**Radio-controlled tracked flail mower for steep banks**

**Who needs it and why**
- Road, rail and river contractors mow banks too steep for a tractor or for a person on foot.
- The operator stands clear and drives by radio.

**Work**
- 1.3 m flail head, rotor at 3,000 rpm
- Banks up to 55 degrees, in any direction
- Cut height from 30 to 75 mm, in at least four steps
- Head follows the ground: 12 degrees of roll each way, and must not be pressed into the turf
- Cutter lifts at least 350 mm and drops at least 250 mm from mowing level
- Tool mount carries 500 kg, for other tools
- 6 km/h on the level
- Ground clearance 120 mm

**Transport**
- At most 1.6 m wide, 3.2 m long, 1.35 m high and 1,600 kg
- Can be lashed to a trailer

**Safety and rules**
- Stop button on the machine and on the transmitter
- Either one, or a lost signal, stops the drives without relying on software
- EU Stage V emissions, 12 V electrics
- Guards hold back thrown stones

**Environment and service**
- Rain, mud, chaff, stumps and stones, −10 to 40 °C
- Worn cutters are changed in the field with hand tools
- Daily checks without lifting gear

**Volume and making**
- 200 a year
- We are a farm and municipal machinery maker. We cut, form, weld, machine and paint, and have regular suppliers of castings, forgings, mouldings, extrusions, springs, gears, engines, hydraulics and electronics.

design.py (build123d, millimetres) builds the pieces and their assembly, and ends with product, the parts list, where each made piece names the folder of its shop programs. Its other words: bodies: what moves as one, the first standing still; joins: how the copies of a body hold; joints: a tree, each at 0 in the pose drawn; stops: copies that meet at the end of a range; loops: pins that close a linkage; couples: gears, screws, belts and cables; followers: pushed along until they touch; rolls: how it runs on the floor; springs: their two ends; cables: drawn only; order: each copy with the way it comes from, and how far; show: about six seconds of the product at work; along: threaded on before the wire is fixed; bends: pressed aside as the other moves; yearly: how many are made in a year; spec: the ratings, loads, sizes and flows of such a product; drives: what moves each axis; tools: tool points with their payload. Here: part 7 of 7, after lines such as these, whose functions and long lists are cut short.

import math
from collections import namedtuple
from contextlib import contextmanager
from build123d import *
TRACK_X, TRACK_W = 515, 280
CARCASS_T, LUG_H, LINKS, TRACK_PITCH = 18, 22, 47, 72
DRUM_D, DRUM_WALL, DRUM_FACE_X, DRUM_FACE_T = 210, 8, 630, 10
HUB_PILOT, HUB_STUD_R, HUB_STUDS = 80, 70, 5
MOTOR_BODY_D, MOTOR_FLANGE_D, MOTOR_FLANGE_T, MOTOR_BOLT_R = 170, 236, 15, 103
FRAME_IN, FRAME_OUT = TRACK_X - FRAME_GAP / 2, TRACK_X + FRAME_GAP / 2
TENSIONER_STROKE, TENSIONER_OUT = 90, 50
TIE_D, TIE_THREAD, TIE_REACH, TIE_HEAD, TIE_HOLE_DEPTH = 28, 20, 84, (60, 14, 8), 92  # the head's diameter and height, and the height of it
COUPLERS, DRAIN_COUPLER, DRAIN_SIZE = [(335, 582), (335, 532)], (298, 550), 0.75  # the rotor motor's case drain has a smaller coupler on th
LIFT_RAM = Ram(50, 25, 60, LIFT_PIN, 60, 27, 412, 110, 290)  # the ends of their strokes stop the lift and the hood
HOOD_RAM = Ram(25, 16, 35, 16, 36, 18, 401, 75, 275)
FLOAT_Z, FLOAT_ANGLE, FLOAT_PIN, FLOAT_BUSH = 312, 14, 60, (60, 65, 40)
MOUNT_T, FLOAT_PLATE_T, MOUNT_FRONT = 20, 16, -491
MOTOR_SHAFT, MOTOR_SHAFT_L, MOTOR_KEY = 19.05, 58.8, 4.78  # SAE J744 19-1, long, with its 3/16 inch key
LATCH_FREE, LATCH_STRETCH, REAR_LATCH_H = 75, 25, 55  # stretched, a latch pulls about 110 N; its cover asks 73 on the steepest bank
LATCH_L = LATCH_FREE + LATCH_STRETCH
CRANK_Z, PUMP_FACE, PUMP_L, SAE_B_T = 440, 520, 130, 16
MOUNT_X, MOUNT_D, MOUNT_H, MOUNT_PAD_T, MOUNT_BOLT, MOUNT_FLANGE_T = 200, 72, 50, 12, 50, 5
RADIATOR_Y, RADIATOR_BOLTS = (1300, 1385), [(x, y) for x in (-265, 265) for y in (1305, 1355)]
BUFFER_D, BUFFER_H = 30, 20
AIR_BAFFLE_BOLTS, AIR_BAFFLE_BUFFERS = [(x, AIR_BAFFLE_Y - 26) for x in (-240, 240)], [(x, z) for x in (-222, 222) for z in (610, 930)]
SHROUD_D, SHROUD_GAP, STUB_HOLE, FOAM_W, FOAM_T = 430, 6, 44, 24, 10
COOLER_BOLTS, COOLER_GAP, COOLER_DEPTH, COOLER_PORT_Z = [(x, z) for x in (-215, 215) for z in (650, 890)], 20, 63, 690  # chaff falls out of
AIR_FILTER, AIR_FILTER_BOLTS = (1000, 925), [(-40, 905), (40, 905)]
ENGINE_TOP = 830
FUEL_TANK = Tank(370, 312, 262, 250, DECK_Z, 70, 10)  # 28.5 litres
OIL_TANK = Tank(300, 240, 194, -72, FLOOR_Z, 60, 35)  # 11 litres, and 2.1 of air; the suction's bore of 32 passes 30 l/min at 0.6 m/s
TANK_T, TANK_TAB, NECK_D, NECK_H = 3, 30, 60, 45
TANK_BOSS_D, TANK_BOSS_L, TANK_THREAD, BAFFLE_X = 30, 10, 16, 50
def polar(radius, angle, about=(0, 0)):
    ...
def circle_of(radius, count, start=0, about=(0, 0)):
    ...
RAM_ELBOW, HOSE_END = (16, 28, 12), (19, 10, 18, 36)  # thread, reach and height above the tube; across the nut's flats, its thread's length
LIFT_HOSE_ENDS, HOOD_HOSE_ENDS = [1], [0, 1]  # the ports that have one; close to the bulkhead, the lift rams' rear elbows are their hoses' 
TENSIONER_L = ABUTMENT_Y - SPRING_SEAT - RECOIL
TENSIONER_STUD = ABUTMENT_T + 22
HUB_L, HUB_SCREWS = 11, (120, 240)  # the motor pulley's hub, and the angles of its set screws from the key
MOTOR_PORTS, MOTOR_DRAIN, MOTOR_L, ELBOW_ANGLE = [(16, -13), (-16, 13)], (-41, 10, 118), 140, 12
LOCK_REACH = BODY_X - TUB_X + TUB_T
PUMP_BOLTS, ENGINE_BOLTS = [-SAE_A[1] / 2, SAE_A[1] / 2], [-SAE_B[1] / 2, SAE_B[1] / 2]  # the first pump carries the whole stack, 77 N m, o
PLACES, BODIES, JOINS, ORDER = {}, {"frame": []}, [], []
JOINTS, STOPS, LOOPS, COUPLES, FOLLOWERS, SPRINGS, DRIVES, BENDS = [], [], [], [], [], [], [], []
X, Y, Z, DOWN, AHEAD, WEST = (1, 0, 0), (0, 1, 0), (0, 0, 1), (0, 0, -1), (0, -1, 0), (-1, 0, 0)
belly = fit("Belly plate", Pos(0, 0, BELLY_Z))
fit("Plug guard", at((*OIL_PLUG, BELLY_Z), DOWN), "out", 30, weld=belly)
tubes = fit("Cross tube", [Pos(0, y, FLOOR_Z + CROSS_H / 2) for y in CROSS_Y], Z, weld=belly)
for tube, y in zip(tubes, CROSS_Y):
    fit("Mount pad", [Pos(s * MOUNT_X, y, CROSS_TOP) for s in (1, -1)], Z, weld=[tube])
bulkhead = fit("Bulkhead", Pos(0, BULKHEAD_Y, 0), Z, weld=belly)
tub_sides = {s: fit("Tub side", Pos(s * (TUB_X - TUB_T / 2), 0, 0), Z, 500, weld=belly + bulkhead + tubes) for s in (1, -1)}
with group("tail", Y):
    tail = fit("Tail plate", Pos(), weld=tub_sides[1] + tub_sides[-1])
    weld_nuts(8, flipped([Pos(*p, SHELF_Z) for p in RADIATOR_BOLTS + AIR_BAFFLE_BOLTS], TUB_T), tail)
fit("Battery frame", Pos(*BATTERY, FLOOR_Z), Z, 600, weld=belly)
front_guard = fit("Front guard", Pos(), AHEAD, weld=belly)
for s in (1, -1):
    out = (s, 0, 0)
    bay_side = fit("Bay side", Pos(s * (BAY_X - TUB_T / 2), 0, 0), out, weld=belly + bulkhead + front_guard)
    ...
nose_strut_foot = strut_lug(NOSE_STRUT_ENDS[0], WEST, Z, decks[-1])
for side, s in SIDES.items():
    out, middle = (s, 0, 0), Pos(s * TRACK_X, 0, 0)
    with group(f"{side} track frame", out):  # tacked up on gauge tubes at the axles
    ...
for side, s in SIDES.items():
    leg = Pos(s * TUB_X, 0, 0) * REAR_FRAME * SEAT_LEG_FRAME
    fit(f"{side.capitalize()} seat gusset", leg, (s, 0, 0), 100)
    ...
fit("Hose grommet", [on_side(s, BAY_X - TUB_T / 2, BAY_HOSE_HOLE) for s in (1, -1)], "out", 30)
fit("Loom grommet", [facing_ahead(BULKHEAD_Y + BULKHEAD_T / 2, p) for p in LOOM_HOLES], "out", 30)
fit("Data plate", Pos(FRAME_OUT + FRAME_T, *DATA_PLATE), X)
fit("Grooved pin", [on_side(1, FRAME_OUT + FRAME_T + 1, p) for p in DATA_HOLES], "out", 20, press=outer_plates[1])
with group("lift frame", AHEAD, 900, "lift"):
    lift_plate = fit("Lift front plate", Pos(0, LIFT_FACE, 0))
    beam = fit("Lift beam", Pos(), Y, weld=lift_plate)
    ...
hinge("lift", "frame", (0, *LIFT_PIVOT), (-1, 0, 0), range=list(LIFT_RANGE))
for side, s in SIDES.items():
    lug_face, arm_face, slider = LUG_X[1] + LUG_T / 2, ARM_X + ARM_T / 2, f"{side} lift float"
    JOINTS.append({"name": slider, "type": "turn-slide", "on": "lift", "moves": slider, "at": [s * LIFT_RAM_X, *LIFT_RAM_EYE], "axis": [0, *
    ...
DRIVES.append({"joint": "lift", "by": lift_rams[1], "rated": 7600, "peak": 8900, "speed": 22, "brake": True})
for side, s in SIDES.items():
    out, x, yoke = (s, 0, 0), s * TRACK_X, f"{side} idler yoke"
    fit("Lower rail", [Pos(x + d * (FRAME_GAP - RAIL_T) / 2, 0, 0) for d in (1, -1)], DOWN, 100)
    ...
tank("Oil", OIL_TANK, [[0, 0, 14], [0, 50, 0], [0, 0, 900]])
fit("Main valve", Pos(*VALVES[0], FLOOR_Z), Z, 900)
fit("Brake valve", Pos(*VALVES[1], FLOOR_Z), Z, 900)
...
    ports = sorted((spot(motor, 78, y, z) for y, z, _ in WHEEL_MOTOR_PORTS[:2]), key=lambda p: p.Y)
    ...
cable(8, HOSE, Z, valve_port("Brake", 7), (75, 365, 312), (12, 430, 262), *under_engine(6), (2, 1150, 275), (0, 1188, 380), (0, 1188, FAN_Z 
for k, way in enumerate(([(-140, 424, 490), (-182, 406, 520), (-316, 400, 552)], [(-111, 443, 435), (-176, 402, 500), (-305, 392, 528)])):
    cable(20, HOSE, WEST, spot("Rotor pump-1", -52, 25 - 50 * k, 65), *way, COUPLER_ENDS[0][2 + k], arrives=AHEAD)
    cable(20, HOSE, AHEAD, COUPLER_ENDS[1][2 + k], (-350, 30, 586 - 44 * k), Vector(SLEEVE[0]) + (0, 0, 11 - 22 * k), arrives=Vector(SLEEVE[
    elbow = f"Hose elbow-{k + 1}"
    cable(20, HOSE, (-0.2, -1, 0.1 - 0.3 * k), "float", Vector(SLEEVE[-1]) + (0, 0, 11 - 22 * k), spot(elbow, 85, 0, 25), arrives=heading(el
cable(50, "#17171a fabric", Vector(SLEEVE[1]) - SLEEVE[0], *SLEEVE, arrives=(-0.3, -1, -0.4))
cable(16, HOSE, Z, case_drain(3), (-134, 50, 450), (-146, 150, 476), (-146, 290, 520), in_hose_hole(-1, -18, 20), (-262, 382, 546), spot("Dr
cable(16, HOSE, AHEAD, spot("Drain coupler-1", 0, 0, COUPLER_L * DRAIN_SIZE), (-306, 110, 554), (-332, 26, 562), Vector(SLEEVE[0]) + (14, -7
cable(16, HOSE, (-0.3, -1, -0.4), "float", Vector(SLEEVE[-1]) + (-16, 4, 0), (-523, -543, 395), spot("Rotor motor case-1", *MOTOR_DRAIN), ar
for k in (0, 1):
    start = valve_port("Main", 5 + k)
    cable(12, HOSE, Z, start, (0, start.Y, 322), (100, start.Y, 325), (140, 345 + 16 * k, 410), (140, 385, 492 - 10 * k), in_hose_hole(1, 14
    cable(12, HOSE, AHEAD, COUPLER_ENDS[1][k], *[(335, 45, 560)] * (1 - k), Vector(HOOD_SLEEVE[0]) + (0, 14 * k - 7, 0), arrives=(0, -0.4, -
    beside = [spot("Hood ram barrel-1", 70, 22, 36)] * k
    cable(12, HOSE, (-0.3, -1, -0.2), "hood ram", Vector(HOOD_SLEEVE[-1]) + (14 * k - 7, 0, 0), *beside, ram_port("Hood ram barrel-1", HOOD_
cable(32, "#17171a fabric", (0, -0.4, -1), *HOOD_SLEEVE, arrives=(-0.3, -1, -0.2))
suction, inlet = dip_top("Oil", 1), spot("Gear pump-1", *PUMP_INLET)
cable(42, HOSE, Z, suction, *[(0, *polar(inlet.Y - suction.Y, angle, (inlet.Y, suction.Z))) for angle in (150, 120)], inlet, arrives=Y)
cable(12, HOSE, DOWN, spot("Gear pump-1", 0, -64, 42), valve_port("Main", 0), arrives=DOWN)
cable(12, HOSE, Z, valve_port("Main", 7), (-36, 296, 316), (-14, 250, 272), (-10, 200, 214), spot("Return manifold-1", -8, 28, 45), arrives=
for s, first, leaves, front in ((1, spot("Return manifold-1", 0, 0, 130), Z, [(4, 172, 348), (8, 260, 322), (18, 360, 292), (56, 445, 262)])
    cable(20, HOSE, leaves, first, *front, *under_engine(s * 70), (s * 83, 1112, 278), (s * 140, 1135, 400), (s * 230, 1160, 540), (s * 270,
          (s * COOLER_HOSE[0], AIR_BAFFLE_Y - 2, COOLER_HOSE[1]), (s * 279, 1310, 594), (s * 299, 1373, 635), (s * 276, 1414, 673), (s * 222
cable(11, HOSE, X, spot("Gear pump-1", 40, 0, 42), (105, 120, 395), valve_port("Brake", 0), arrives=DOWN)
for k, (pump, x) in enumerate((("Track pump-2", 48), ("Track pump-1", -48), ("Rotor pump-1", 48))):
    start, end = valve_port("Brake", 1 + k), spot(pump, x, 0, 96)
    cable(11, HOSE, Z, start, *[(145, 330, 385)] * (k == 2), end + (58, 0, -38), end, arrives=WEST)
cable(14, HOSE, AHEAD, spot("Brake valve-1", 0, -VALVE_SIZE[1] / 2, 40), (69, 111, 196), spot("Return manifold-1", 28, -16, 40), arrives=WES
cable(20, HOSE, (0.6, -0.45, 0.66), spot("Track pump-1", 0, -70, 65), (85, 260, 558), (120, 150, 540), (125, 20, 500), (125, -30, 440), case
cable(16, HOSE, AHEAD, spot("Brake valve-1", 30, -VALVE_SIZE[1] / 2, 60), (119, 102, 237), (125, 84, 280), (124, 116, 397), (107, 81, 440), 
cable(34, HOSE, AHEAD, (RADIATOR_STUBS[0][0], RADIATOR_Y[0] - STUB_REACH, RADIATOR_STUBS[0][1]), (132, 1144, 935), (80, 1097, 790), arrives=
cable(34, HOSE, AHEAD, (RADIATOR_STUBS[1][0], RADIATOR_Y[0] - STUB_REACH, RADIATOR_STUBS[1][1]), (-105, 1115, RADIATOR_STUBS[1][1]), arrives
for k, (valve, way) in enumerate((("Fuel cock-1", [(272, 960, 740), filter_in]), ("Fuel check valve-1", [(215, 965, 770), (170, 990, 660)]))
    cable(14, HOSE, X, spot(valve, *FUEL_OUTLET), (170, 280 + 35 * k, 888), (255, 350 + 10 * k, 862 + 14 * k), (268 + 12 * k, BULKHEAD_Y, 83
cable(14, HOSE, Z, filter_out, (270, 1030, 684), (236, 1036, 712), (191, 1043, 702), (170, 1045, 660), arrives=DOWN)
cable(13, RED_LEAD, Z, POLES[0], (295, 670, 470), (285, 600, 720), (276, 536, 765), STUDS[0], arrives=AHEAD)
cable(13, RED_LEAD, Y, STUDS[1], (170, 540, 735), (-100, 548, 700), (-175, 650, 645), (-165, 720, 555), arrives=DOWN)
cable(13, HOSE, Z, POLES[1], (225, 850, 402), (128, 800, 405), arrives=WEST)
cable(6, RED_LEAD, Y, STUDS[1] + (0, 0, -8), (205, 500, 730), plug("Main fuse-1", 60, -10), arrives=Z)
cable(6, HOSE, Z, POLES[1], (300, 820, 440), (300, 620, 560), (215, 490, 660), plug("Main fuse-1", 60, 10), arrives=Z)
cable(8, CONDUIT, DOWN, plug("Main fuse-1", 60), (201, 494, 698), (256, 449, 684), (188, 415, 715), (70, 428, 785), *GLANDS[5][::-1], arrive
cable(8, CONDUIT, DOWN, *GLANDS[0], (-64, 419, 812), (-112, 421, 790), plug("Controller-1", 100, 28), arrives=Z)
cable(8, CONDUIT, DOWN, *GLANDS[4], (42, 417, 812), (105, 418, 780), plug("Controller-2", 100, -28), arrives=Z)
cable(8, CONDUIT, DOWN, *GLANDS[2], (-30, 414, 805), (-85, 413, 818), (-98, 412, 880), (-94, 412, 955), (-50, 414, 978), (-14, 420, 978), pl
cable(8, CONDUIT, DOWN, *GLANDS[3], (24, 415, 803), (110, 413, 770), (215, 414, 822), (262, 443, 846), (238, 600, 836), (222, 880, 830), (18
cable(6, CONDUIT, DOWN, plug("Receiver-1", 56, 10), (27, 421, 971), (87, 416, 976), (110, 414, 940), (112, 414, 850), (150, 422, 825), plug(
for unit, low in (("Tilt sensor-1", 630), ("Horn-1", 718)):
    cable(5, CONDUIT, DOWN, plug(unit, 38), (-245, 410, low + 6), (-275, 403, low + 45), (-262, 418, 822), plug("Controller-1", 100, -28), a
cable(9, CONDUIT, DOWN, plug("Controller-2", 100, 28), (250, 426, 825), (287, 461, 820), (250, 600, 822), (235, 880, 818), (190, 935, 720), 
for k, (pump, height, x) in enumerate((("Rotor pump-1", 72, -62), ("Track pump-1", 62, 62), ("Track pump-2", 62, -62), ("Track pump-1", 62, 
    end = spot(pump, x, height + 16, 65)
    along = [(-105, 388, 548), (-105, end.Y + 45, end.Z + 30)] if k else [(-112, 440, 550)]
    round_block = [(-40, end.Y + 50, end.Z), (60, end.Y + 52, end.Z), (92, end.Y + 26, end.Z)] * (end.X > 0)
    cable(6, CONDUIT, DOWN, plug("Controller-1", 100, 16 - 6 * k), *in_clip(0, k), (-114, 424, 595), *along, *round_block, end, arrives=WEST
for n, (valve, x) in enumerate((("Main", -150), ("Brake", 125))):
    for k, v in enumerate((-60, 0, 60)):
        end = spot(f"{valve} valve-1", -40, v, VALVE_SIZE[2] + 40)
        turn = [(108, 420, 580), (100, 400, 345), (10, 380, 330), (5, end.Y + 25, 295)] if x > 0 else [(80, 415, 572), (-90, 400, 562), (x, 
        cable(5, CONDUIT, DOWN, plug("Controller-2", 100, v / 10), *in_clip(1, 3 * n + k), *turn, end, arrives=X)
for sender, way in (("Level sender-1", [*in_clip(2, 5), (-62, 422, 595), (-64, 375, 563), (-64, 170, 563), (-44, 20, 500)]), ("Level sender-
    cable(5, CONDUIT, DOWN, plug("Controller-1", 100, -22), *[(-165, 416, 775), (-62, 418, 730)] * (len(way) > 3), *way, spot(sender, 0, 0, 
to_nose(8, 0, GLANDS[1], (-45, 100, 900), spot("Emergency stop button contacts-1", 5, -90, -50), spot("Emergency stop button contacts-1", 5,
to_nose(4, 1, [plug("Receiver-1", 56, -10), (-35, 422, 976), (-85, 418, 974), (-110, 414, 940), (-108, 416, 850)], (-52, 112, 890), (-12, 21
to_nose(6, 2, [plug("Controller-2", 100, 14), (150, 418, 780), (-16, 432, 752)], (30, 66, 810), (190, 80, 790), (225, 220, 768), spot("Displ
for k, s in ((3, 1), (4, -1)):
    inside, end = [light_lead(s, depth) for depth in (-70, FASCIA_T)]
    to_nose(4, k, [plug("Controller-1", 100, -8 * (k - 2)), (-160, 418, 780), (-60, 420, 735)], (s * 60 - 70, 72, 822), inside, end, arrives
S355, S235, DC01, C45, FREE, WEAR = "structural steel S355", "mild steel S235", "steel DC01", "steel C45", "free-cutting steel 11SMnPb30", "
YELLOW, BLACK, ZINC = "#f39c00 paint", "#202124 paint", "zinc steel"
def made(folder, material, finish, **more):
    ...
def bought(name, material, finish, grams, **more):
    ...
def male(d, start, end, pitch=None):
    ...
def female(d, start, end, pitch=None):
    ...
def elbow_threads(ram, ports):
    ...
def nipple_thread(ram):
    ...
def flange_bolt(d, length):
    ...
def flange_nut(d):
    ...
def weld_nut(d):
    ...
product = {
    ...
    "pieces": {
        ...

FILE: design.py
        "Inner track plate": made("inner_track_plate", S355, BLACK),
        "Upper rail": made("upper_rail", S355, BLACK),
        "Abutment": made("abutment", S355, BLACK),
        "Track frame top": made("track_frame_top", S355, BLACK),
        "Track frame back": made("track_frame_back", S355, BLACK),
        "Outer track plate": made("outer_track_plate", S355, BLACK),
        "Lashing plate": made("lashing_plate", S355, BLACK),
        "Left seat gusset": made("left_seat_gusset", S355, BLACK),
        "Right seat gusset": made("right_seat_gusset", S355, BLACK),
        "Bay cover": made("bay_cover", S235, BLACK),
        "Hose grommet": bought("rubber grommet for a 90 hole in 5 plate, bore 80", "rubber EPDM", "black rubber", 22),
        "Loom grommet": bought("rubber grommet for a 60 hole in 8 plate, bore 50", "rubber EPDM", "black rubber", 14),
        "Data plate": made("data_plate", "aluminium 5052-H32", "aluminium"),
        "Grooved pin": bought("grooved pin 3 x 8, round head, steel, ISO 8746", "mild steel", ZINC, 0.6),
        "Lift front plate": made("lift_front_plate", S355, BLACK),
        "Lift beam": made("lift_beam", S355, BLACK),
        "Lift cheek": made("lift_cheek", S355, BLACK),
        "Lift arm": made("lift_arm", S355, BLACK),
        "Lift boss": made("lift_boss", S355, BLACK),
        "Lift bush": bought("wrapped composite bush 25 x 28 x 25", "steel, bronze and PTFE", "tin-plated steel", 23),
        "Lift pin": made("lift_pin", "alloy steel 42CrMo4", ZINC),
        "Pin flag": made("pin_flag", S355, ZINC),
        "Bolt M8x16": flange_bolt(8, 16),
        "Lift ram barrel": bought("hydraulic cylinder 50/25 x 110, eye ends for 25 mm pins, 210 bar", "steel", BLACK, 3300, threads=elbow_threads(LIFT_RAM, LIFT_HOSE_ENDS)),
        "Lift ram rod": bought("hydraulic cylinder 50/25 x 110, eye ends for 25 mm pins, 210 bar", "steel, hard chromed", "chrome", 2000, threads=nipple_thread(LIFT_RAM)),
        "Hose end": bought("crimped hose end for hose 6, union nut M16 x 1.5, 24 degree cone", "steel", ZINC, 55, threads=[female(RAM_ELBOW[0], (0, 0, -HOSE_END[1]), (0, 0, 0), 1.5)]),
        "Ram spacer": made("ram_spacer", FREE, ZINC),
        "Ram eye pin": made("ram_eye_pin", "alloy steel 42CrMo4", ZINC),
        "Eye pin washer": bought("washer ISO 7089 M24, 25 x 44 x 4, zinc steel", "mild steel", ZINC, 32),
        "Cross pin": bought("slotted spring pin ISO 8752 6 x 40, heavy duty", "spring steel", "blackened steel", 6),
        "Chain spacer": made("chain_spacer", FREE, ZINC),
        "Chain": bought("link chain DIN5685-A 8 x 32, 4 links, 400 kg, zinc-plated", "mild steel", ZINC, 163),
        "Bolt M10x50": flange_bolt(10, 50),
        "Lift spring": made("lift_spring", "spring steel", ZINC),
        "Lower rail": made("lower_rail", S355, BLACK),
        "Bolt M10x20": flange_bolt(10, 20),
        "Yoke back": made("yoke_back", S355, BLACK),
        "Yoke leg": made("yoke_leg", S355, BLACK),
        "Recoil spring": made("recoil_spring", "spring steel", BLACK),
        "Tie rod": made("tie_rod", C45, ZINC),
        "Tensioner": bought(f"track tensioner, grease cylinder 40 x {TENSIONER_STROKE}, 200 bar, with spring guide", "steel", BLACK, 6500, threads=[male(16, 0, -TENSIONER_STUD), female(TIE_THREAD, (0, 0, TENSIONER_L), (0, 0, TENSIONER_L - TIE_HOLE_DEPTH))]),
        "Bolt M6x45": flange_bolt(6, 45),
        "Idler hub": made("idler_hub", S355, BLACK),
        "Idler middle disc": made("idler_middle_disc", S355, BLACK),
        "Idler side disc": made("idler_side_disc", S355, BLACK),
        "Idler bearing outer": bought("sealed double-row angular contact ball bearing 3305-2RS, 25 x 62 x 25.4", "bearing steel 100Cr6", "bright steel", 220),
        "Idler bearing inner": bought("sealed double-row angular contact ball bearing 3305-2RS, 25 x 62 x 25.4", "bearing steel 100Cr6", "bright steel", 130),
        "Wheel bearing outer": bought("sealed ball bearing 6305-2RS, 25 x 62 x 17", "bearing steel 100Cr6", "bright steel", 145),
        "Wheel bearing inner": bought("sealed ball bearing 6305-2RS, 25 x 62 x 17", "bearing steel 100Cr6", "bright steel", 85),
        "Idler sleeve": made("idler_sleeve", FREE, ZINC),
        "Wheel seal": bought("rotary shaft seal 40 x 62 x 7, type AS, nbr", "rubber", "black rubber", 27),
        "Spacer O-ring": {"bought": "ORING 25x2.5", "material": "rubber NBR", "finish": "black rubber"},
        "Wheel spacer": made("wheel_spacer", "case-hardening steel 16MnCr5", ZINC),
        "Sealed spacer": made("sealed_spacer", "case-hardening steel 16MnCr5", ZINC),
        "Idler axle": made("idler_axle", C45, ZINC),
        "Set screw M5x16": {"bought": "ISO4026 M5x16 with thread lock"},
        "Nut M16": flange_nut(16),
        "Track roller": made("track_roller", "ductile iron", BLACK),
        "Roller sleeve": made("roller_sleeve", FREE, ZINC),
        "Roller axle": made("roller_axle", C45, ZINC),
        "Axle washer": bought("hardened washer DIN 6340 M16, 17 x 45 x 6, zinc steel", C45, ZINC, 64),
        "Access cover": made("access_cover", S235, BLACK),
        "Bolt M8x12": flange_bolt(8, 12),
        "Wheel motor case": bought("hydraulic wheel motor 332 cm3, 300 bar, two speeds, with spring brake 1600 N m", "cast iron", BLACK, 27000, threads=[female(12, (*p, 0), (*p, MOTOR_FLANGE_T)) for p in circle_of(MOTOR_BOLT_R, 6)]),
        "Wheel motor hub": bought("hydraulic wheel motor 332 cm3, 300 bar, two speeds, with spring brake 1600 N m", "steel", BLACK, 7000, threads=[{**male(12, 0, 0), "from": [*p, DRUM_FACE_X - FRAME_IN], "to": [*p, DRUM_FACE_X - FRAME_IN + 25]} for p in circle_of(HUB_STUD_R, HUB_STUDS)]),
        "Bolt M12x25": flange_bolt(12, 25),
        "Sprocket ring": made("sprocket_ring", WEAR, BLACK),
        "Sprocket drum": made("sprocket_drum", S355, BLACK),
        "Sprocket face": made("sprocket_face", S355, BLACK),
        "Nut M12": flange_nut(12),
        "Track": bought(f"rubber track {TRACK_W} x {TRACK_PITCH} x {LINKS}, endless belt with steel cords and cores, chevron lugs", "rubber NR", "#1d1d1f rubber", 84000),
        "Oil tank body": made("oil_tank_body", S235, BLACK),
        "Oil baffle": made("oil_baffle", S235, "bright steel"),
        "Tank boss": made("tank_boss", S355, BLACK),
        "Oil tank lid": made("oil_tank_lid", S235, BLACK),
        "Filler neck": made("filler_neck", S355, BLACK),
        "Oil dip tube": made("oil_dip_tube", S235, BLACK),
        "Case drain tube": made("case_drain_tube", S235, BLACK),
        "Filter pad": made("filter_pad", S235, BLACK),
        "Level sender": bought("level sender M16 x 1.5, 180 long, 12 V, with captive seal", "stainless steel 304", "stainless steel", 110, threads=[male(TANK_THREAD, 0, -12, 1.5)]),
        "Fuel cock": bought("fuel shut-off cock, angle ball valve with compression end for tube 10 and tail for hose 8", "brass", "brass", 130),
        "Fuel check valve": bought("fuel non-return valve, angle, with compression end for tube 10 and tail for hose 8", "brass", "brass", 90),
        "Fuel filter": bought("diesel pre-filter and water separator, 10 micron, 95 l/h, with bowl, drain tap and primer", "aluminium", "aluminium", 750),
        "Drain plug": bought("screw plug M16 x 1.5 with captive seal, ISO 9974", "steel", ZINC, 27, threads=[male(TANK_THREAD, 0, -12, 1.5)]),
        "Filler cap": bought("sealed filler cap M60 x 2, NBR seal, with roll-over valve, 0.35 bar relief and vacuum valve", "PA6", "black plastic", 90, threads=[female(NECK_D, (0, 0, -16), (0, 0, 0), 2)]),
        "Main valve": bought("solenoid valve block for lift and hood, 4/3 spool and selector, 12 V, 12 l/min, 190 bar, with load-holding checks", "aluminium", "aluminium", 8000),
        "Brake valve": bought("solenoid valve block for brake release, second speed and fan pitch, 12 V, with 20 bar charge relief and separate drain port", "aluminium", "aluminium", 7500),
        "Oil filter": bought("tank-top return filter, 10 micron, 40 l/min, with bypass and O-ring", "aluminium", "grey paint", 900),
        "Return manifold": bought("return manifold, three ports G 1/2", "aluminium", "aluminium", 950),
        "Loom clip": bought("rubber-lined loom clip for a bundle of 20, with a long foot for an M6 flange bolt", "steel", ZINC, 16),
        "Bolt M6x12": flange_bolt(6, 12),
        "Engine mount": bought("fail-safe bell mount M12, 100 kg, flange for two M10 at 100, travel snubbed at 2 mm", "steel and rubber", ZINC, 620, threads=[female(12, (0, 0, MOUNT_H), (0, 0, MOUNT_H - 16))]),
        "Engine": bought("three-cylinder Stage V diesel engine, 36 kW at 3000 rpm, with particulate filter and its outlet clamp, starter, 12 V 90 A alternator, engine controller and reversing fan", "cast iron", "#55585c paint", 215000, threads=[female(12, (x, PUMP_FACE, CRANK_Z), (x, PUMP_FACE + 24, CRANK_Z)) for x in ENGINE_BOLTS] + [female(8, (*p, ENGINE_TOP), (*p, ENGINE_TOP - 18)) for p in AIR_FILTER_BOLTS]),
        "Cooling fan": bought("three-cylinder Stage V diesel engine, 36 kW at 3000 rpm, with particulate filter and its outlet clamp, starter, 12 V 90 A alternator, engine controller and reversing fan", "PA6-GF30", "black plastic", 4000),
        "Rotor pump": bought("closed-circuit piston pump 21 cm3 with adjustable stroke stop, 300 bar, SAE B flange, SAE A through drive, 12 V proportional control", "cast iron", BLACK, 15500, threads=[female(10, (x, 0, PUMP_L), (x, 0, PUMP_L - 20)) for x in PUMP_BOLTS]),
        "Bolt M10x30": flange_bolt(10, 30),
        "Track pump": bought("closed-circuit piston pump 9.5 cm3, 250 bar, relief at 300, SAE A through drive, 12 V proportional control", "cast iron", BLACK, 11000, threads=[female(10, (x, 0, PUMP_L), (x, 0, PUMP_L - 20)) for x in PUMP_BOLTS]),
        "Gear pump": bought("gear pump 4 cm3, 190 bar, SAE A, with charge section and flanged inlet elbow for hose 32", "aluminium", "aluminium", 3100),
        "Fuel tank body": made("fuel_tank_body", S235, BLACK),
        "Fuel baffle": made("fuel_baffle", S235, "bright steel"),
        "Fuel tank lid": made("fuel_tank_lid", S235, BLACK),
        "Fuel dip tube": made("fuel_dip_tube", S235, BLACK),
        "Main fuse": bought("sealed MIDI fuse holder with 40 A fuse and earth stud, 12 V", "PA6", "black plastic", 90),
        "Air filter": bought("dry air cleaner with bracket and hose", "PP", "black plastic", 2200),
        "Radiator buffer": bought("rubber buffer mount 30 x 20 M8, stud 20 mm and tapped hole", "steel and rubber", "black rubber", 45, threads=[male(8, 0, -20), female(8, (0, 0, BUFFER_H), (0, 0, BUFFER_H - 10))]),
        "Radiator seal": bought(f"self-adhesive EPDM foam seal, {FOAM_T} mm, die-cut", "foam", "black rubber", 55),
        "Hoop seal": bought("clip-on edge seal with sponge bulb for 3 mm sheet, 780 long", "rubber EPDM", "black rubber", 110),
        "Cooler hose grommet": bought("rubber grommet for a 30 hole in 3 plate, bore 20", "rubber EPDM", "black rubber", 6),
        "Radiator": bought("three-core radiator with shroud", "aluminium", BLACK, 22000, threads=[female(8, (x, RADIATOR_Y[1], z), (x, RADIATOR_Y[1] - 18, z)) for x, z in COOLER_BOLTS] + [female(8, (x, RADIATOR_Y[0], z), (x, RADIATOR_Y[0] + 22, z)) for x, z in AIR_BAFFLE_BUFFERS]),
        "Bolt M8x20": flange_bolt(8, 20),
        "Oil cooler": bought("hydraulic oil cooler, 9 kW at 20 l/min, with 1 bar cold bypass", "aluminium", BLACK, 7500),
        "Relay box": made("relay_box", "ABS V0", "black plastic"),
        "Box grommet": bought("sealing grommet for a 16 hole in 3 wall, cable 8, IP67", "rubber EPDM", "black rubber", 2),
        "Relay board": made("relay_board", "FR4", "green plastic"),
        "Board screw": {"bought": "TAPPING 2.9x9.5"},
        "Relay box lid": made("relay_box_lid", "PC", "clear"),
        "Relay box gasket": bought("self-adhesive EPDM foam gasket, 3 mm, die-cut", "foam", "black rubber", 1),
        "Isolator": bought("battery isolator switch 12 V 250 A", "PA6", "red plastic", 220),
        "Tilt sensor": bought("inclination sensor, two axes, 12 V, CAN", "PA6", "black plastic", 90),
        "Horn": bought("horn 12 V 0.5 A", "PA6", "black plastic", 120),
        "Controller": bought("mobile machine controller, 12 V, CAN, twelve 2.5 A proportional outputs, IP67", "aluminium", "dark grey paint", 650),
        "Receiver": bought("radio receiver 2.4 GHz, 12 V, CAN, with two stop relays, IP67, in a set with its transmitter with stop button", "PA6", "yellow plastic", 500),
        "Coupler plate": made("coupler_plate", S355, ZINC),
        "Quick coupler": bought("flat-face quick coupling ISO 16028 with bulkhead thread M24 x 1.5, coupled", "steel", ZINC, 750, threads=[male(24, 0, -18, 1.5)]),
        "Coupler nut": bought("bulkhead nut M24 x 1.5", "steel", ZINC, 30, threads=[female(24, (0, 0, 0), (0, 0, 9), 1.5)]),
        "Drain coupler": bought("flat-face quick coupling ISO 16028 size 6.3 with bulkhead thread M18 x 1.5, coupled", "steel", ZINC, 320, threads=[male(18, 0, -18 * DRAIN_SIZE, 1.5)]),
        "Drain coupler nut": bought("bulkhead nut M18 x 1.5", "steel", ZINC, 13, threads=[female(18, (0, 0, 0), (0, 0, 9 * DRAIN_SIZE), 1.5)]),
        "Front hoop": made("front_hoop", S235, BLACK),
        "Hoop sleeve": made("hoop_sleeve", S355, BLACK),
        "Stay sleeve": made("stay_sleeve", S355, BLACK),
        "Latch boss": made("latch_boss", S355, BLACK),
        "Roof ledge": made("roof_ledge", S355, BLACK),
        "Bolt M12x50": flange_bolt(12, 50),
        "Bolt M8x40": flange_bolt(8, 40),
        "Rear hoop": made("rear_hoop", S235, BLACK),
        "Hoop foot": made("hoop_foot", S355, BLACK),
        "Hoop hinge lug": made("hoop_hinge_lug", S355, BLACK),
        "Bolt M12x30": flange_bolt(12, 30),
        "Radiator stay": made("radiator_stay", S355, BLACK),
        "Air baffle": made("air_baffle", S235, BLACK),
        "Roof": made("roof", DC01, YELLOW),
        "Weld nut M6": weld_nut(6),
        "Roof mesh": bought("woven steel wire mesh, 3 mm openings, black, cut for the roof", "steel", "#151517 paint", 90),
        "Exhaust stack": made("exhaust_stack", "stainless steel 304", "stainless steel"),
        "Exhaust cowl": made("exhaust_cowl", "stainless steel 304", "chrome"),
        "Battery": bought("starter battery 12 V 60 Ah, lead-acid, size L2", "PP", "dark grey plastic", 15000),
        "Battery bar": made("battery_bar", S355, ZINC),
        "Bolt M8x200": flange_bolt(8, 200),
        "Door strut tube": bought("gas spring with eyes 10/22, stroke 250, length 604, 400 N", "steel", BLACK, 290),
        "Door strut rod": bought("gas spring with eyes 10/22, stroke 250, length 604, 400 N", "steel, hard chromed", "chrome", 170),
        "Strut screw": bought("shoulder screw 8 x 12, M6, ISO 7379, 12.9, with thread lock", "alloy steel 12.9", "blackened steel", 11.9, threads=[male(6, -2.6, -11)]),
        "Left door": made("left_door", DC01, YELLOW),
        "Door rail": made("door_rail", S355, YELLOW),
        "Door mesh": bought("woven steel wire mesh, 3 mm openings, black, cut for the door", "steel", "#151517 paint", 420),
        "Door pull": bought("snap-in pocket pull 80 x 42", "PA6", "black plastic", 25),
        "Door lock body": bought("cam lock 19 x 31, tongue 38", "zinc", BLACK, 35, threads=[male(19, -1, -28, 1)]),
        "Door lock plug": bought("cam lock 19 x 31, tongue 38", "zinc", BLACK, 25, threads=[male(8, -LOCK_REACH, -LOCK_REACH - 8)]),
        "Door lock nut": bought("panel nut M19 x 1", "steel", ZINC, 6, threads=[female(19, (0, 0, 0), (0, 0, 4), 1)]),
        "Hinge roof leaf": bought("butt hinge 60 x 66, stainless", "stainless steel 304", "stainless steel", 65),
        "Hinge door leaf": bought("butt hinge 60 x 66, stainless", "stainless steel 304", "stainless steel", 65),
        "Button screw M6x16": {"bought": "ISO7380 M6x16 with thread lock"},
        "Nut M6": flange_nut(6),
        "Door lock tongue": bought("tongue 38 for a cam lock, with its nut", "steel", ZINC, 20, threads=[female(8, (0, 0, -LOCK_REACH), (0, 0, -LOCK_REACH - 8))]),
        "Right door": made("right_door", DC01, YELLOW),
        "Cowl strut tube": bought("gas spring with eyes 10/22, stroke 250, length 604, 300 N", "steel", BLACK, 290),
        "Cowl strut rod": bought("gas spring with eyes 10/22, stroke 250, length 604, 300 N", "steel, hard chromed", "chrome", 170),
        "Cowl": made("cowl", DC01, YELLOW),
        "Cowl back": made("cowl_back", DC01, YELLOW),
        "Cowl hinge lug": made("cowl_hinge_lug", S355, YELLOW),
        "Cowl back mesh": bought("woven steel wire mesh, 3 mm openings, black, cut for the cowl back", "steel", "#151517 paint", 650),
        "Cowl side mesh": bought("woven steel wire mesh, 3 mm openings, black, cut for the cowl side", "steel", "#151517 paint", 140),
        "Cowl top mesh": bought("woven steel wire mesh, 3 mm openings, black, cut for the cowl top", "steel", "#151517 paint", 70),
        "Pivot bush": made("pivot_bush", "case-hardening steel 16MnCr5", ZINC),
        "Bump lug": made("bump_lug", S355, YELLOW),
        "Bump stop": bought("rubber bump stop 20 x 15, stud M6 x 10", "steel and rubber", "black rubber", 12, threads=[male(6, 0, -10)]),
        "Latch keeper": bought("keeper with M6 stud for a T-handle latch", "steel", BLACK, 40, threads=[male(6, 0, -12)]),
        "Cowl hinge bar": made("cowl_hinge_bar", S355, BLACK),
        "Bolt M12x40": flange_bolt(12, 40),
        "Latch": bought(f"rubber T-handle draw latch, {LATCH_FREE} mm free, hooked at {LATCH_L}, with a steel bush in its eye", "rubber EPDM", "black rubber", 30),
        "Bolt M6x20": flange_bolt(6, 20),
        "Nose strut tube": bought("gas spring with eyes 10/22, stroke 200, length 504, 350 N", "steel", BLACK, 290),
        "Nose strut rod": bought("gas spring with eyes 10/22, stroke 200, length 504, 350 N", "steel, hard chromed", "chrome", 170),
        "Nose band": made("nose_band", DC01, YELLOW),
        "Nose ledge": made("nose_ledge", DC01, YELLOW),
        "Collar": made("collar", S355, YELLOW),
        "Nose hinge lug": made("nose_hinge_lug", S355, YELLOW),
        "Bonnet": made("bonnet", DC01, YELLOW),
        "Display pocket": made("display_pocket", "ASA", "#f39c00 plastic"),
        "Fascia": made("fascia", "PC", "#111214 plastic"),
        "Left light": bought("LED running light strip, left, 12 V 6 W, IP67, self-adhesive", "PC", "#f4f6ff plastic", 70),
        "Right light": bought("LED running light strip, right, 12 V 6 W, IP67, self-adhesive", "PC", "#f4f6ff plastic", 70),
        "Display": bought("colour display 4.3 inch with five keys, 12 V, CAN, IP67", "PA6", "black plastic", 380, threads=[male(32, -1, -22, 1.5)]),
        "Display glass": bought("colour display 4.3 inch with five keys, 12 V, CAN, IP67", "glass", "#cfe3ee plastic", 20),
        "Display nut": bought("panel nut M32 x 1.5", "PA6", "black plastic", 8, threads=[female(32, (0, 0, 0), (0, 0, 6), 1.5)]),
        "Emergency stop button body": bought("emergency stop button 22 mm, 40 mm head, twist release, 2 NC", "PA6", "black plastic", 14, threads=[male(22, -13, -0.5, 1.5)]),
        "Emergency stop button head": bought("emergency stop button 22 mm, 40 mm head, twist release, 2 NC", "PA6", "red plastic", 14),
        "Emergency stop button nut": bought("emergency stop button 22 mm, 40 mm head, twist release, 2 NC", "PA6", "grey plastic", 4, threads=[female(22, (0, 0, -8), (0, 0, -2), 1.5)]),
        "Emergency stop button contacts": bought("emergency stop button 22 mm, 40 mm head, twist release, 2 NC", "PA6", "grey plastic", 28),
        "Aerial": bought("dome antenna 2.4 GHz, M19 stud", "ASA", "black plastic", 70, threads=[male(19, -0.5, -16, 1)]),
        "Aerial nut": bought("panel nut M19 x 1, 6 high", "PA6", "black plastic", 3, threads=[female(19, (0, 0, 0), (0, 0, 6), 1)]),
        "Bolt M12x35": flange_bolt(12, 35),
        "Lock nut M12": {"bought": "ISO7040 M12"},
        "Mount back plate": made("mount_back_plate", S355, ZINC),
        "Float tube": made("float_tube", S355, ZINC),
        "Mount web": made("mount_web", S355, ZINC),
        "Mount front plate": made("mount_front_plate", S355, ZINC),
        "Float post": made("float_post", S355, ZINC),
        "Float bush": bought("wrapped composite bush 60 x 65 x 40", "steel, bronze and PTFE", "tin-plated steel", 150),
        "Bolt M16x40": flange_bolt(16, 40),
        "Shell": made("shell", S355, YELLOW),
        "Left end plate": made("left_end_plate", S355, YELLOW),
        "Right end plate": made("right_end_plate", S355, YELLOW),
        "Slot filler": made("slot_filler", S355, YELLOW),
        "End rib": made("end_rib", S355, YELLOW),
        "Bearing guard": made("bearing_guard", S355, YELLOW),
        "Tower arch": made("tower_arch", S355, YELLOW),
        "Tower gusset": made("tower_gusset", S355, YELLOW),
        "Belt guard post": made("belt_guard_post", S355, YELLOW),
        "Headstock web": made("headstock_web", S355, YELLOW),
        "Headstock plate": made("headstock_plate", S355, YELLOW),
        "Float pin": made("float_pin", S355, YELLOW),
        "Headstock saddle": made("headstock_saddle", S355, YELLOW),
        "Headstock wing": made("headstock_wing", S355, YELLOW),
        "Headstock top": made("headstock_top", S355, YELLOW),
        "Weld nut M10": weld_nut(10),
        "Float spring lug": made("float_spring_lug", S355, YELLOW),
        "Shell hinge lug": made("shell_hinge_lug", S355, YELLOW),
        "Head post": made("head_post", S355, YELLOW),
        "Rotor tube": made("rotor_tube", S355, BLACK),
        "Rotor end": made("rotor_end", S355, BLACK),
        "Balance weight": made("balance_weight", S235, BLACK),
        "Idle stub": made("idle_stub", C45, "bright steel"),
        "Drive stub": made("drive_stub", C45, "bright steel"),
        "Flail lug": made("flail_lug", S355, BLACK),
        "Flail": made("flail", "alloy steel 42CrMo4", "blackened steel"),
        "Bolt M12x45": flange_bolt(12, 45),
        "Rotor bearing outer": bought("sealed spherical roller bearing BS2-2207-2RS, 35 x 72 x 28", "bearing steel 100Cr6", "bright steel", 320),
        "Rotor bearing inner": bought("sealed spherical roller bearing BS2-2207-2RS, 35 x 72 x 28", "bearing steel 100Cr6", "bright steel", 200),
        "Idle housing": made("idle_housing", S355, BLACK),
        "Bolt M10x25": flange_bolt(10, 25),
        "Grease nipple": bought("grease nipple M8x1, DIN 71412 A, straight", "steel", ZINC, 4.4, threads=[male(8, -5.5, 0, 1)]),
        "Drive housing": made("drive_housing", S355, BLACK),
        "Circlip": bought("bore circlip DIN 472 72 x 2.5, groove 75 x 2.65", "spring steel", "blackened steel", 20),
        "Pulley spacer": made("pulley_spacer", FREE, ZINC),
        "Key": bought("parallel key DIN6885 A 8 x 7 x 32, steel C45", "steel C45", "bright steel", 13),
        "Pulley": bought("timing pulley 8M, 40 teeth, 36 mm belt, without flanges, bore 30, keyway", "steel", "blackened steel", 2000),
        "Pulley washer": made("pulley_washer", S355, ZINC),

        "Rotor motor case": bought("hydraulic motor 18 cm3, 280 bar, 3600 rpm, SAE A, keyed shaft 19-1 in an outrigger bearing, with relief, anti-cavitation and flushing valves", "cast iron", "#26282b paint", 7000, threads=[female(21, (*p, MOTOR_L), (*p, MOTOR_L - 16), 1.814) for p in MOTOR_PORTS]),
        "Rotor motor shaft": bought("hydraulic motor 18 cm3, 280 bar, 3600 rpm, SAE A, keyed shaft 19-1 in an outrigger bearing, with relief, anti-cavitation and flushing valves", "steel", "bright steel", 1000),
        "Bolt M10x35": flange_bolt(10, 35),
        "Nut M10": flange_nut(10),
        "Hose elbow": bought("hose fitting, swivel elbow G 1/2 with ferrule", "steel", ZINC, 280, threads=[male(21, 0, -12, 1.814)]),
        "Motor pulley": bought("timing pulley 8M, 40 teeth, 36 mm belt, two flanges, hub bored 3/4 inch with keyway and two tapped holes", "steel", "blackened steel", 2200,
                               threads=[female(5, (*polar(25, a), -HUB_L / 2), (*polar(MOTOR_SHAFT / 2, a), -HUB_L / 2)) for a in HUB_SCREWS]),
        "Belt": bought("timing belt 8M, 36 wide, endless, 840 long, 105 teeth, aramid cords", "rubber", "black rubber", 150),
        "Belt guard face": made("belt_guard_face", S355, YELLOW),
        "Belt guard rim": made("belt_guard_rim", S355, YELLOW),
        "Ground roller tube": made("ground_roller_tube", S355, BLACK),
        "Ground roller plug": made("ground_roller_plug", S355, BLACK),
        "Roller bracket": made("roller_bracket", S355, BLACK),
        "Ground roller stub": made("ground_roller_stub", S355, BLACK),
        "Skid plate": made("skid_plate", S355, BLACK),
        "Skid runner": made("skid_runner", S355, BLACK),
        "Bolt M10x16": flange_bolt(10, 16),
        "Head data plate": made("head_data_plate", "aluminium 5052-H32", "aluminium"),
        "Rear flap": made("rear_flap", "rubber NR", "black rubber"),
        "Flap strip": made("flap_strip", S355, ZINC),
        "Bolt M8x25": flange_bolt(8, 25),
        "Nut M8": flange_nut(8),
        "Hood": made("hood", S355, YELLOW),
        "Hood cheek": made("hood_cheek", S355, YELLOW),
        "Hood bar": made("hood_bar", S355, YELLOW),
        "Hood rib": made("hood_rib", S355, YELLOW),
        "Hood hinge lug": made("hood_hinge_lug", S355, YELLOW),
        "Hood bracket": made("hood_bracket", S355, ZINC),
        "Hood ear": made("hood_ear", S355, ZINC),
        "Front flap": made("front_flap", "rubber NR", "black rubber"),
        "Ram ear base": made("ram_ear_base", S355, ZINC),
        "Ram ear": made("ram_ear", S355, ZINC),
        "Hood ram barrel": bought("hydraulic cylinder 25/16 x 75, eye ends for 16 mm pins, 210 bar, ports throttled to 1.2 l/min", "steel", BLACK, 1400, threads=elbow_threads(HOOD_RAM, HOOD_HOSE_ENDS)),
        "Hood ram rod": bought("hydraulic cylinder 25/16 x 75, eye ends for 16 mm pins, 210 bar, ports throttled to 1.2 l/min", "steel, hard chromed", "chrome", 700, threads=nipple_thread(HOOD_RAM)),
        "Hood ram sleeve": made("hood_ram_sleeve", FREE, ZINC),
        "Bolt M12x65": flange_bolt(12, 65),
        "Thrust washer": made("thrust_washer", "acetal (POM)", "black plastic"),
        "Slot pin": made("slot_pin", C45, ZINC),
        "Bolt M20x45": flange_bolt(20, 45),
        "Float spring": made("float_spring", "spring steel", ZINC),
    },
    "bodies": BODIES,
    "joins": JOINS,
    "joints": JOINTS,
    "stops": STOPS,
    "loops": LOOPS,
    "couples": COUPLES,
    "followers": FOLLOWERS,
    "springs": SPRINGS,
    "bends": BENDS,
    "drives": DRIVES,
    "rolls": {"along": list(AHEAD), "wheels": [["ground roller", "Ground roller tube-1"]]},
    "tools": [{"on": "Mount front plate-1", "at": [0, MOUNT_FRONT, FLOAT_Z + 48], "payload_kg": 500}],
    # Rails, all 12 V from the 60 Ah battery and the engine's 90 A alternator, behind the isolator:
    #   starter and engine controller, 250 A, by the red leads; the black lead earths the engine.
    #   relay board, 12 A, behind the 40 A main fuse. Its fuse F2 (5 A) feeds the logic of both controllers, and through them receiver, tilt sensor, level senders, display, horn and lights.
    #   outputs, 10 A, from fuse F1 (15 A) through relays K1 and K2 in series. They feed every solenoid, and the run input of the engine controller (0.3 A).
    # Each relay's coil lies in series with one contact of the stop button and one stop relay of the receiver: K1 on its plus side, K2 on its minus side.
    # Controller 1 drives the pumps' solenoids (1.5 A each: one for the rotor, ahead and back for each track), the horn and the lights, and reads the tilt sensor and both level senders.
    # Controller 2 drives the main valve (lift, hood) and the brake valve (brakes, second speed, fan), 1.7 A a coil, and talks CAN to receiver, display and engine.
    # The button, the transmitter's stop or a lost signal drops both relays without any software: the pumps centre, the load checks shut, the springs apply the track brakes, and the engine stops.
    # The relays hold themselves from the outputs, so they stay out until controller 2 gives a reset pulse. It first reads the point between them: 6 V if both have opened, 12 or 0 if one has welded.
    "cables": CABLES,
    "order": ORDER,
    "show": [
        {"move": {"lift": 20, "hood": 65}, "seconds": 1.5},
        {"move": {"float": 10, "rotor": -720, "left sprocket": 180, "right sprocket": -180}, "seconds": 1.2},
        {"move": {"lift": 0, "float": 0, "hood": 0, "rotor": -1800}, "seconds": 1.3},
        {"move": {"rotor": -5400, "left sprocket": 720, "right sprocket": 360, "roll": 1400}, "seconds": 2.5, "steady": True},
    ],
    "spec": {"size": [1433, 2805, None], "grams": 1430000, "volts": 12, "use": "vehicle, outdoor", "rpm": 3000,
             "flows": [{"of": medium, "bar": 0, "in": list(spot(f"Filler neck-{k}", 0, 0, NECK_H - 5)), "out": list(dip_top(name, 1) - Vector(0, 0, 5)), "bore": spec.spigot - 4}
                       for k, name, medium, spec in ((1, "Oil", "oil", OIL_TANK), (2, "Fuel", "diesel", FUEL_TANK))]},
}
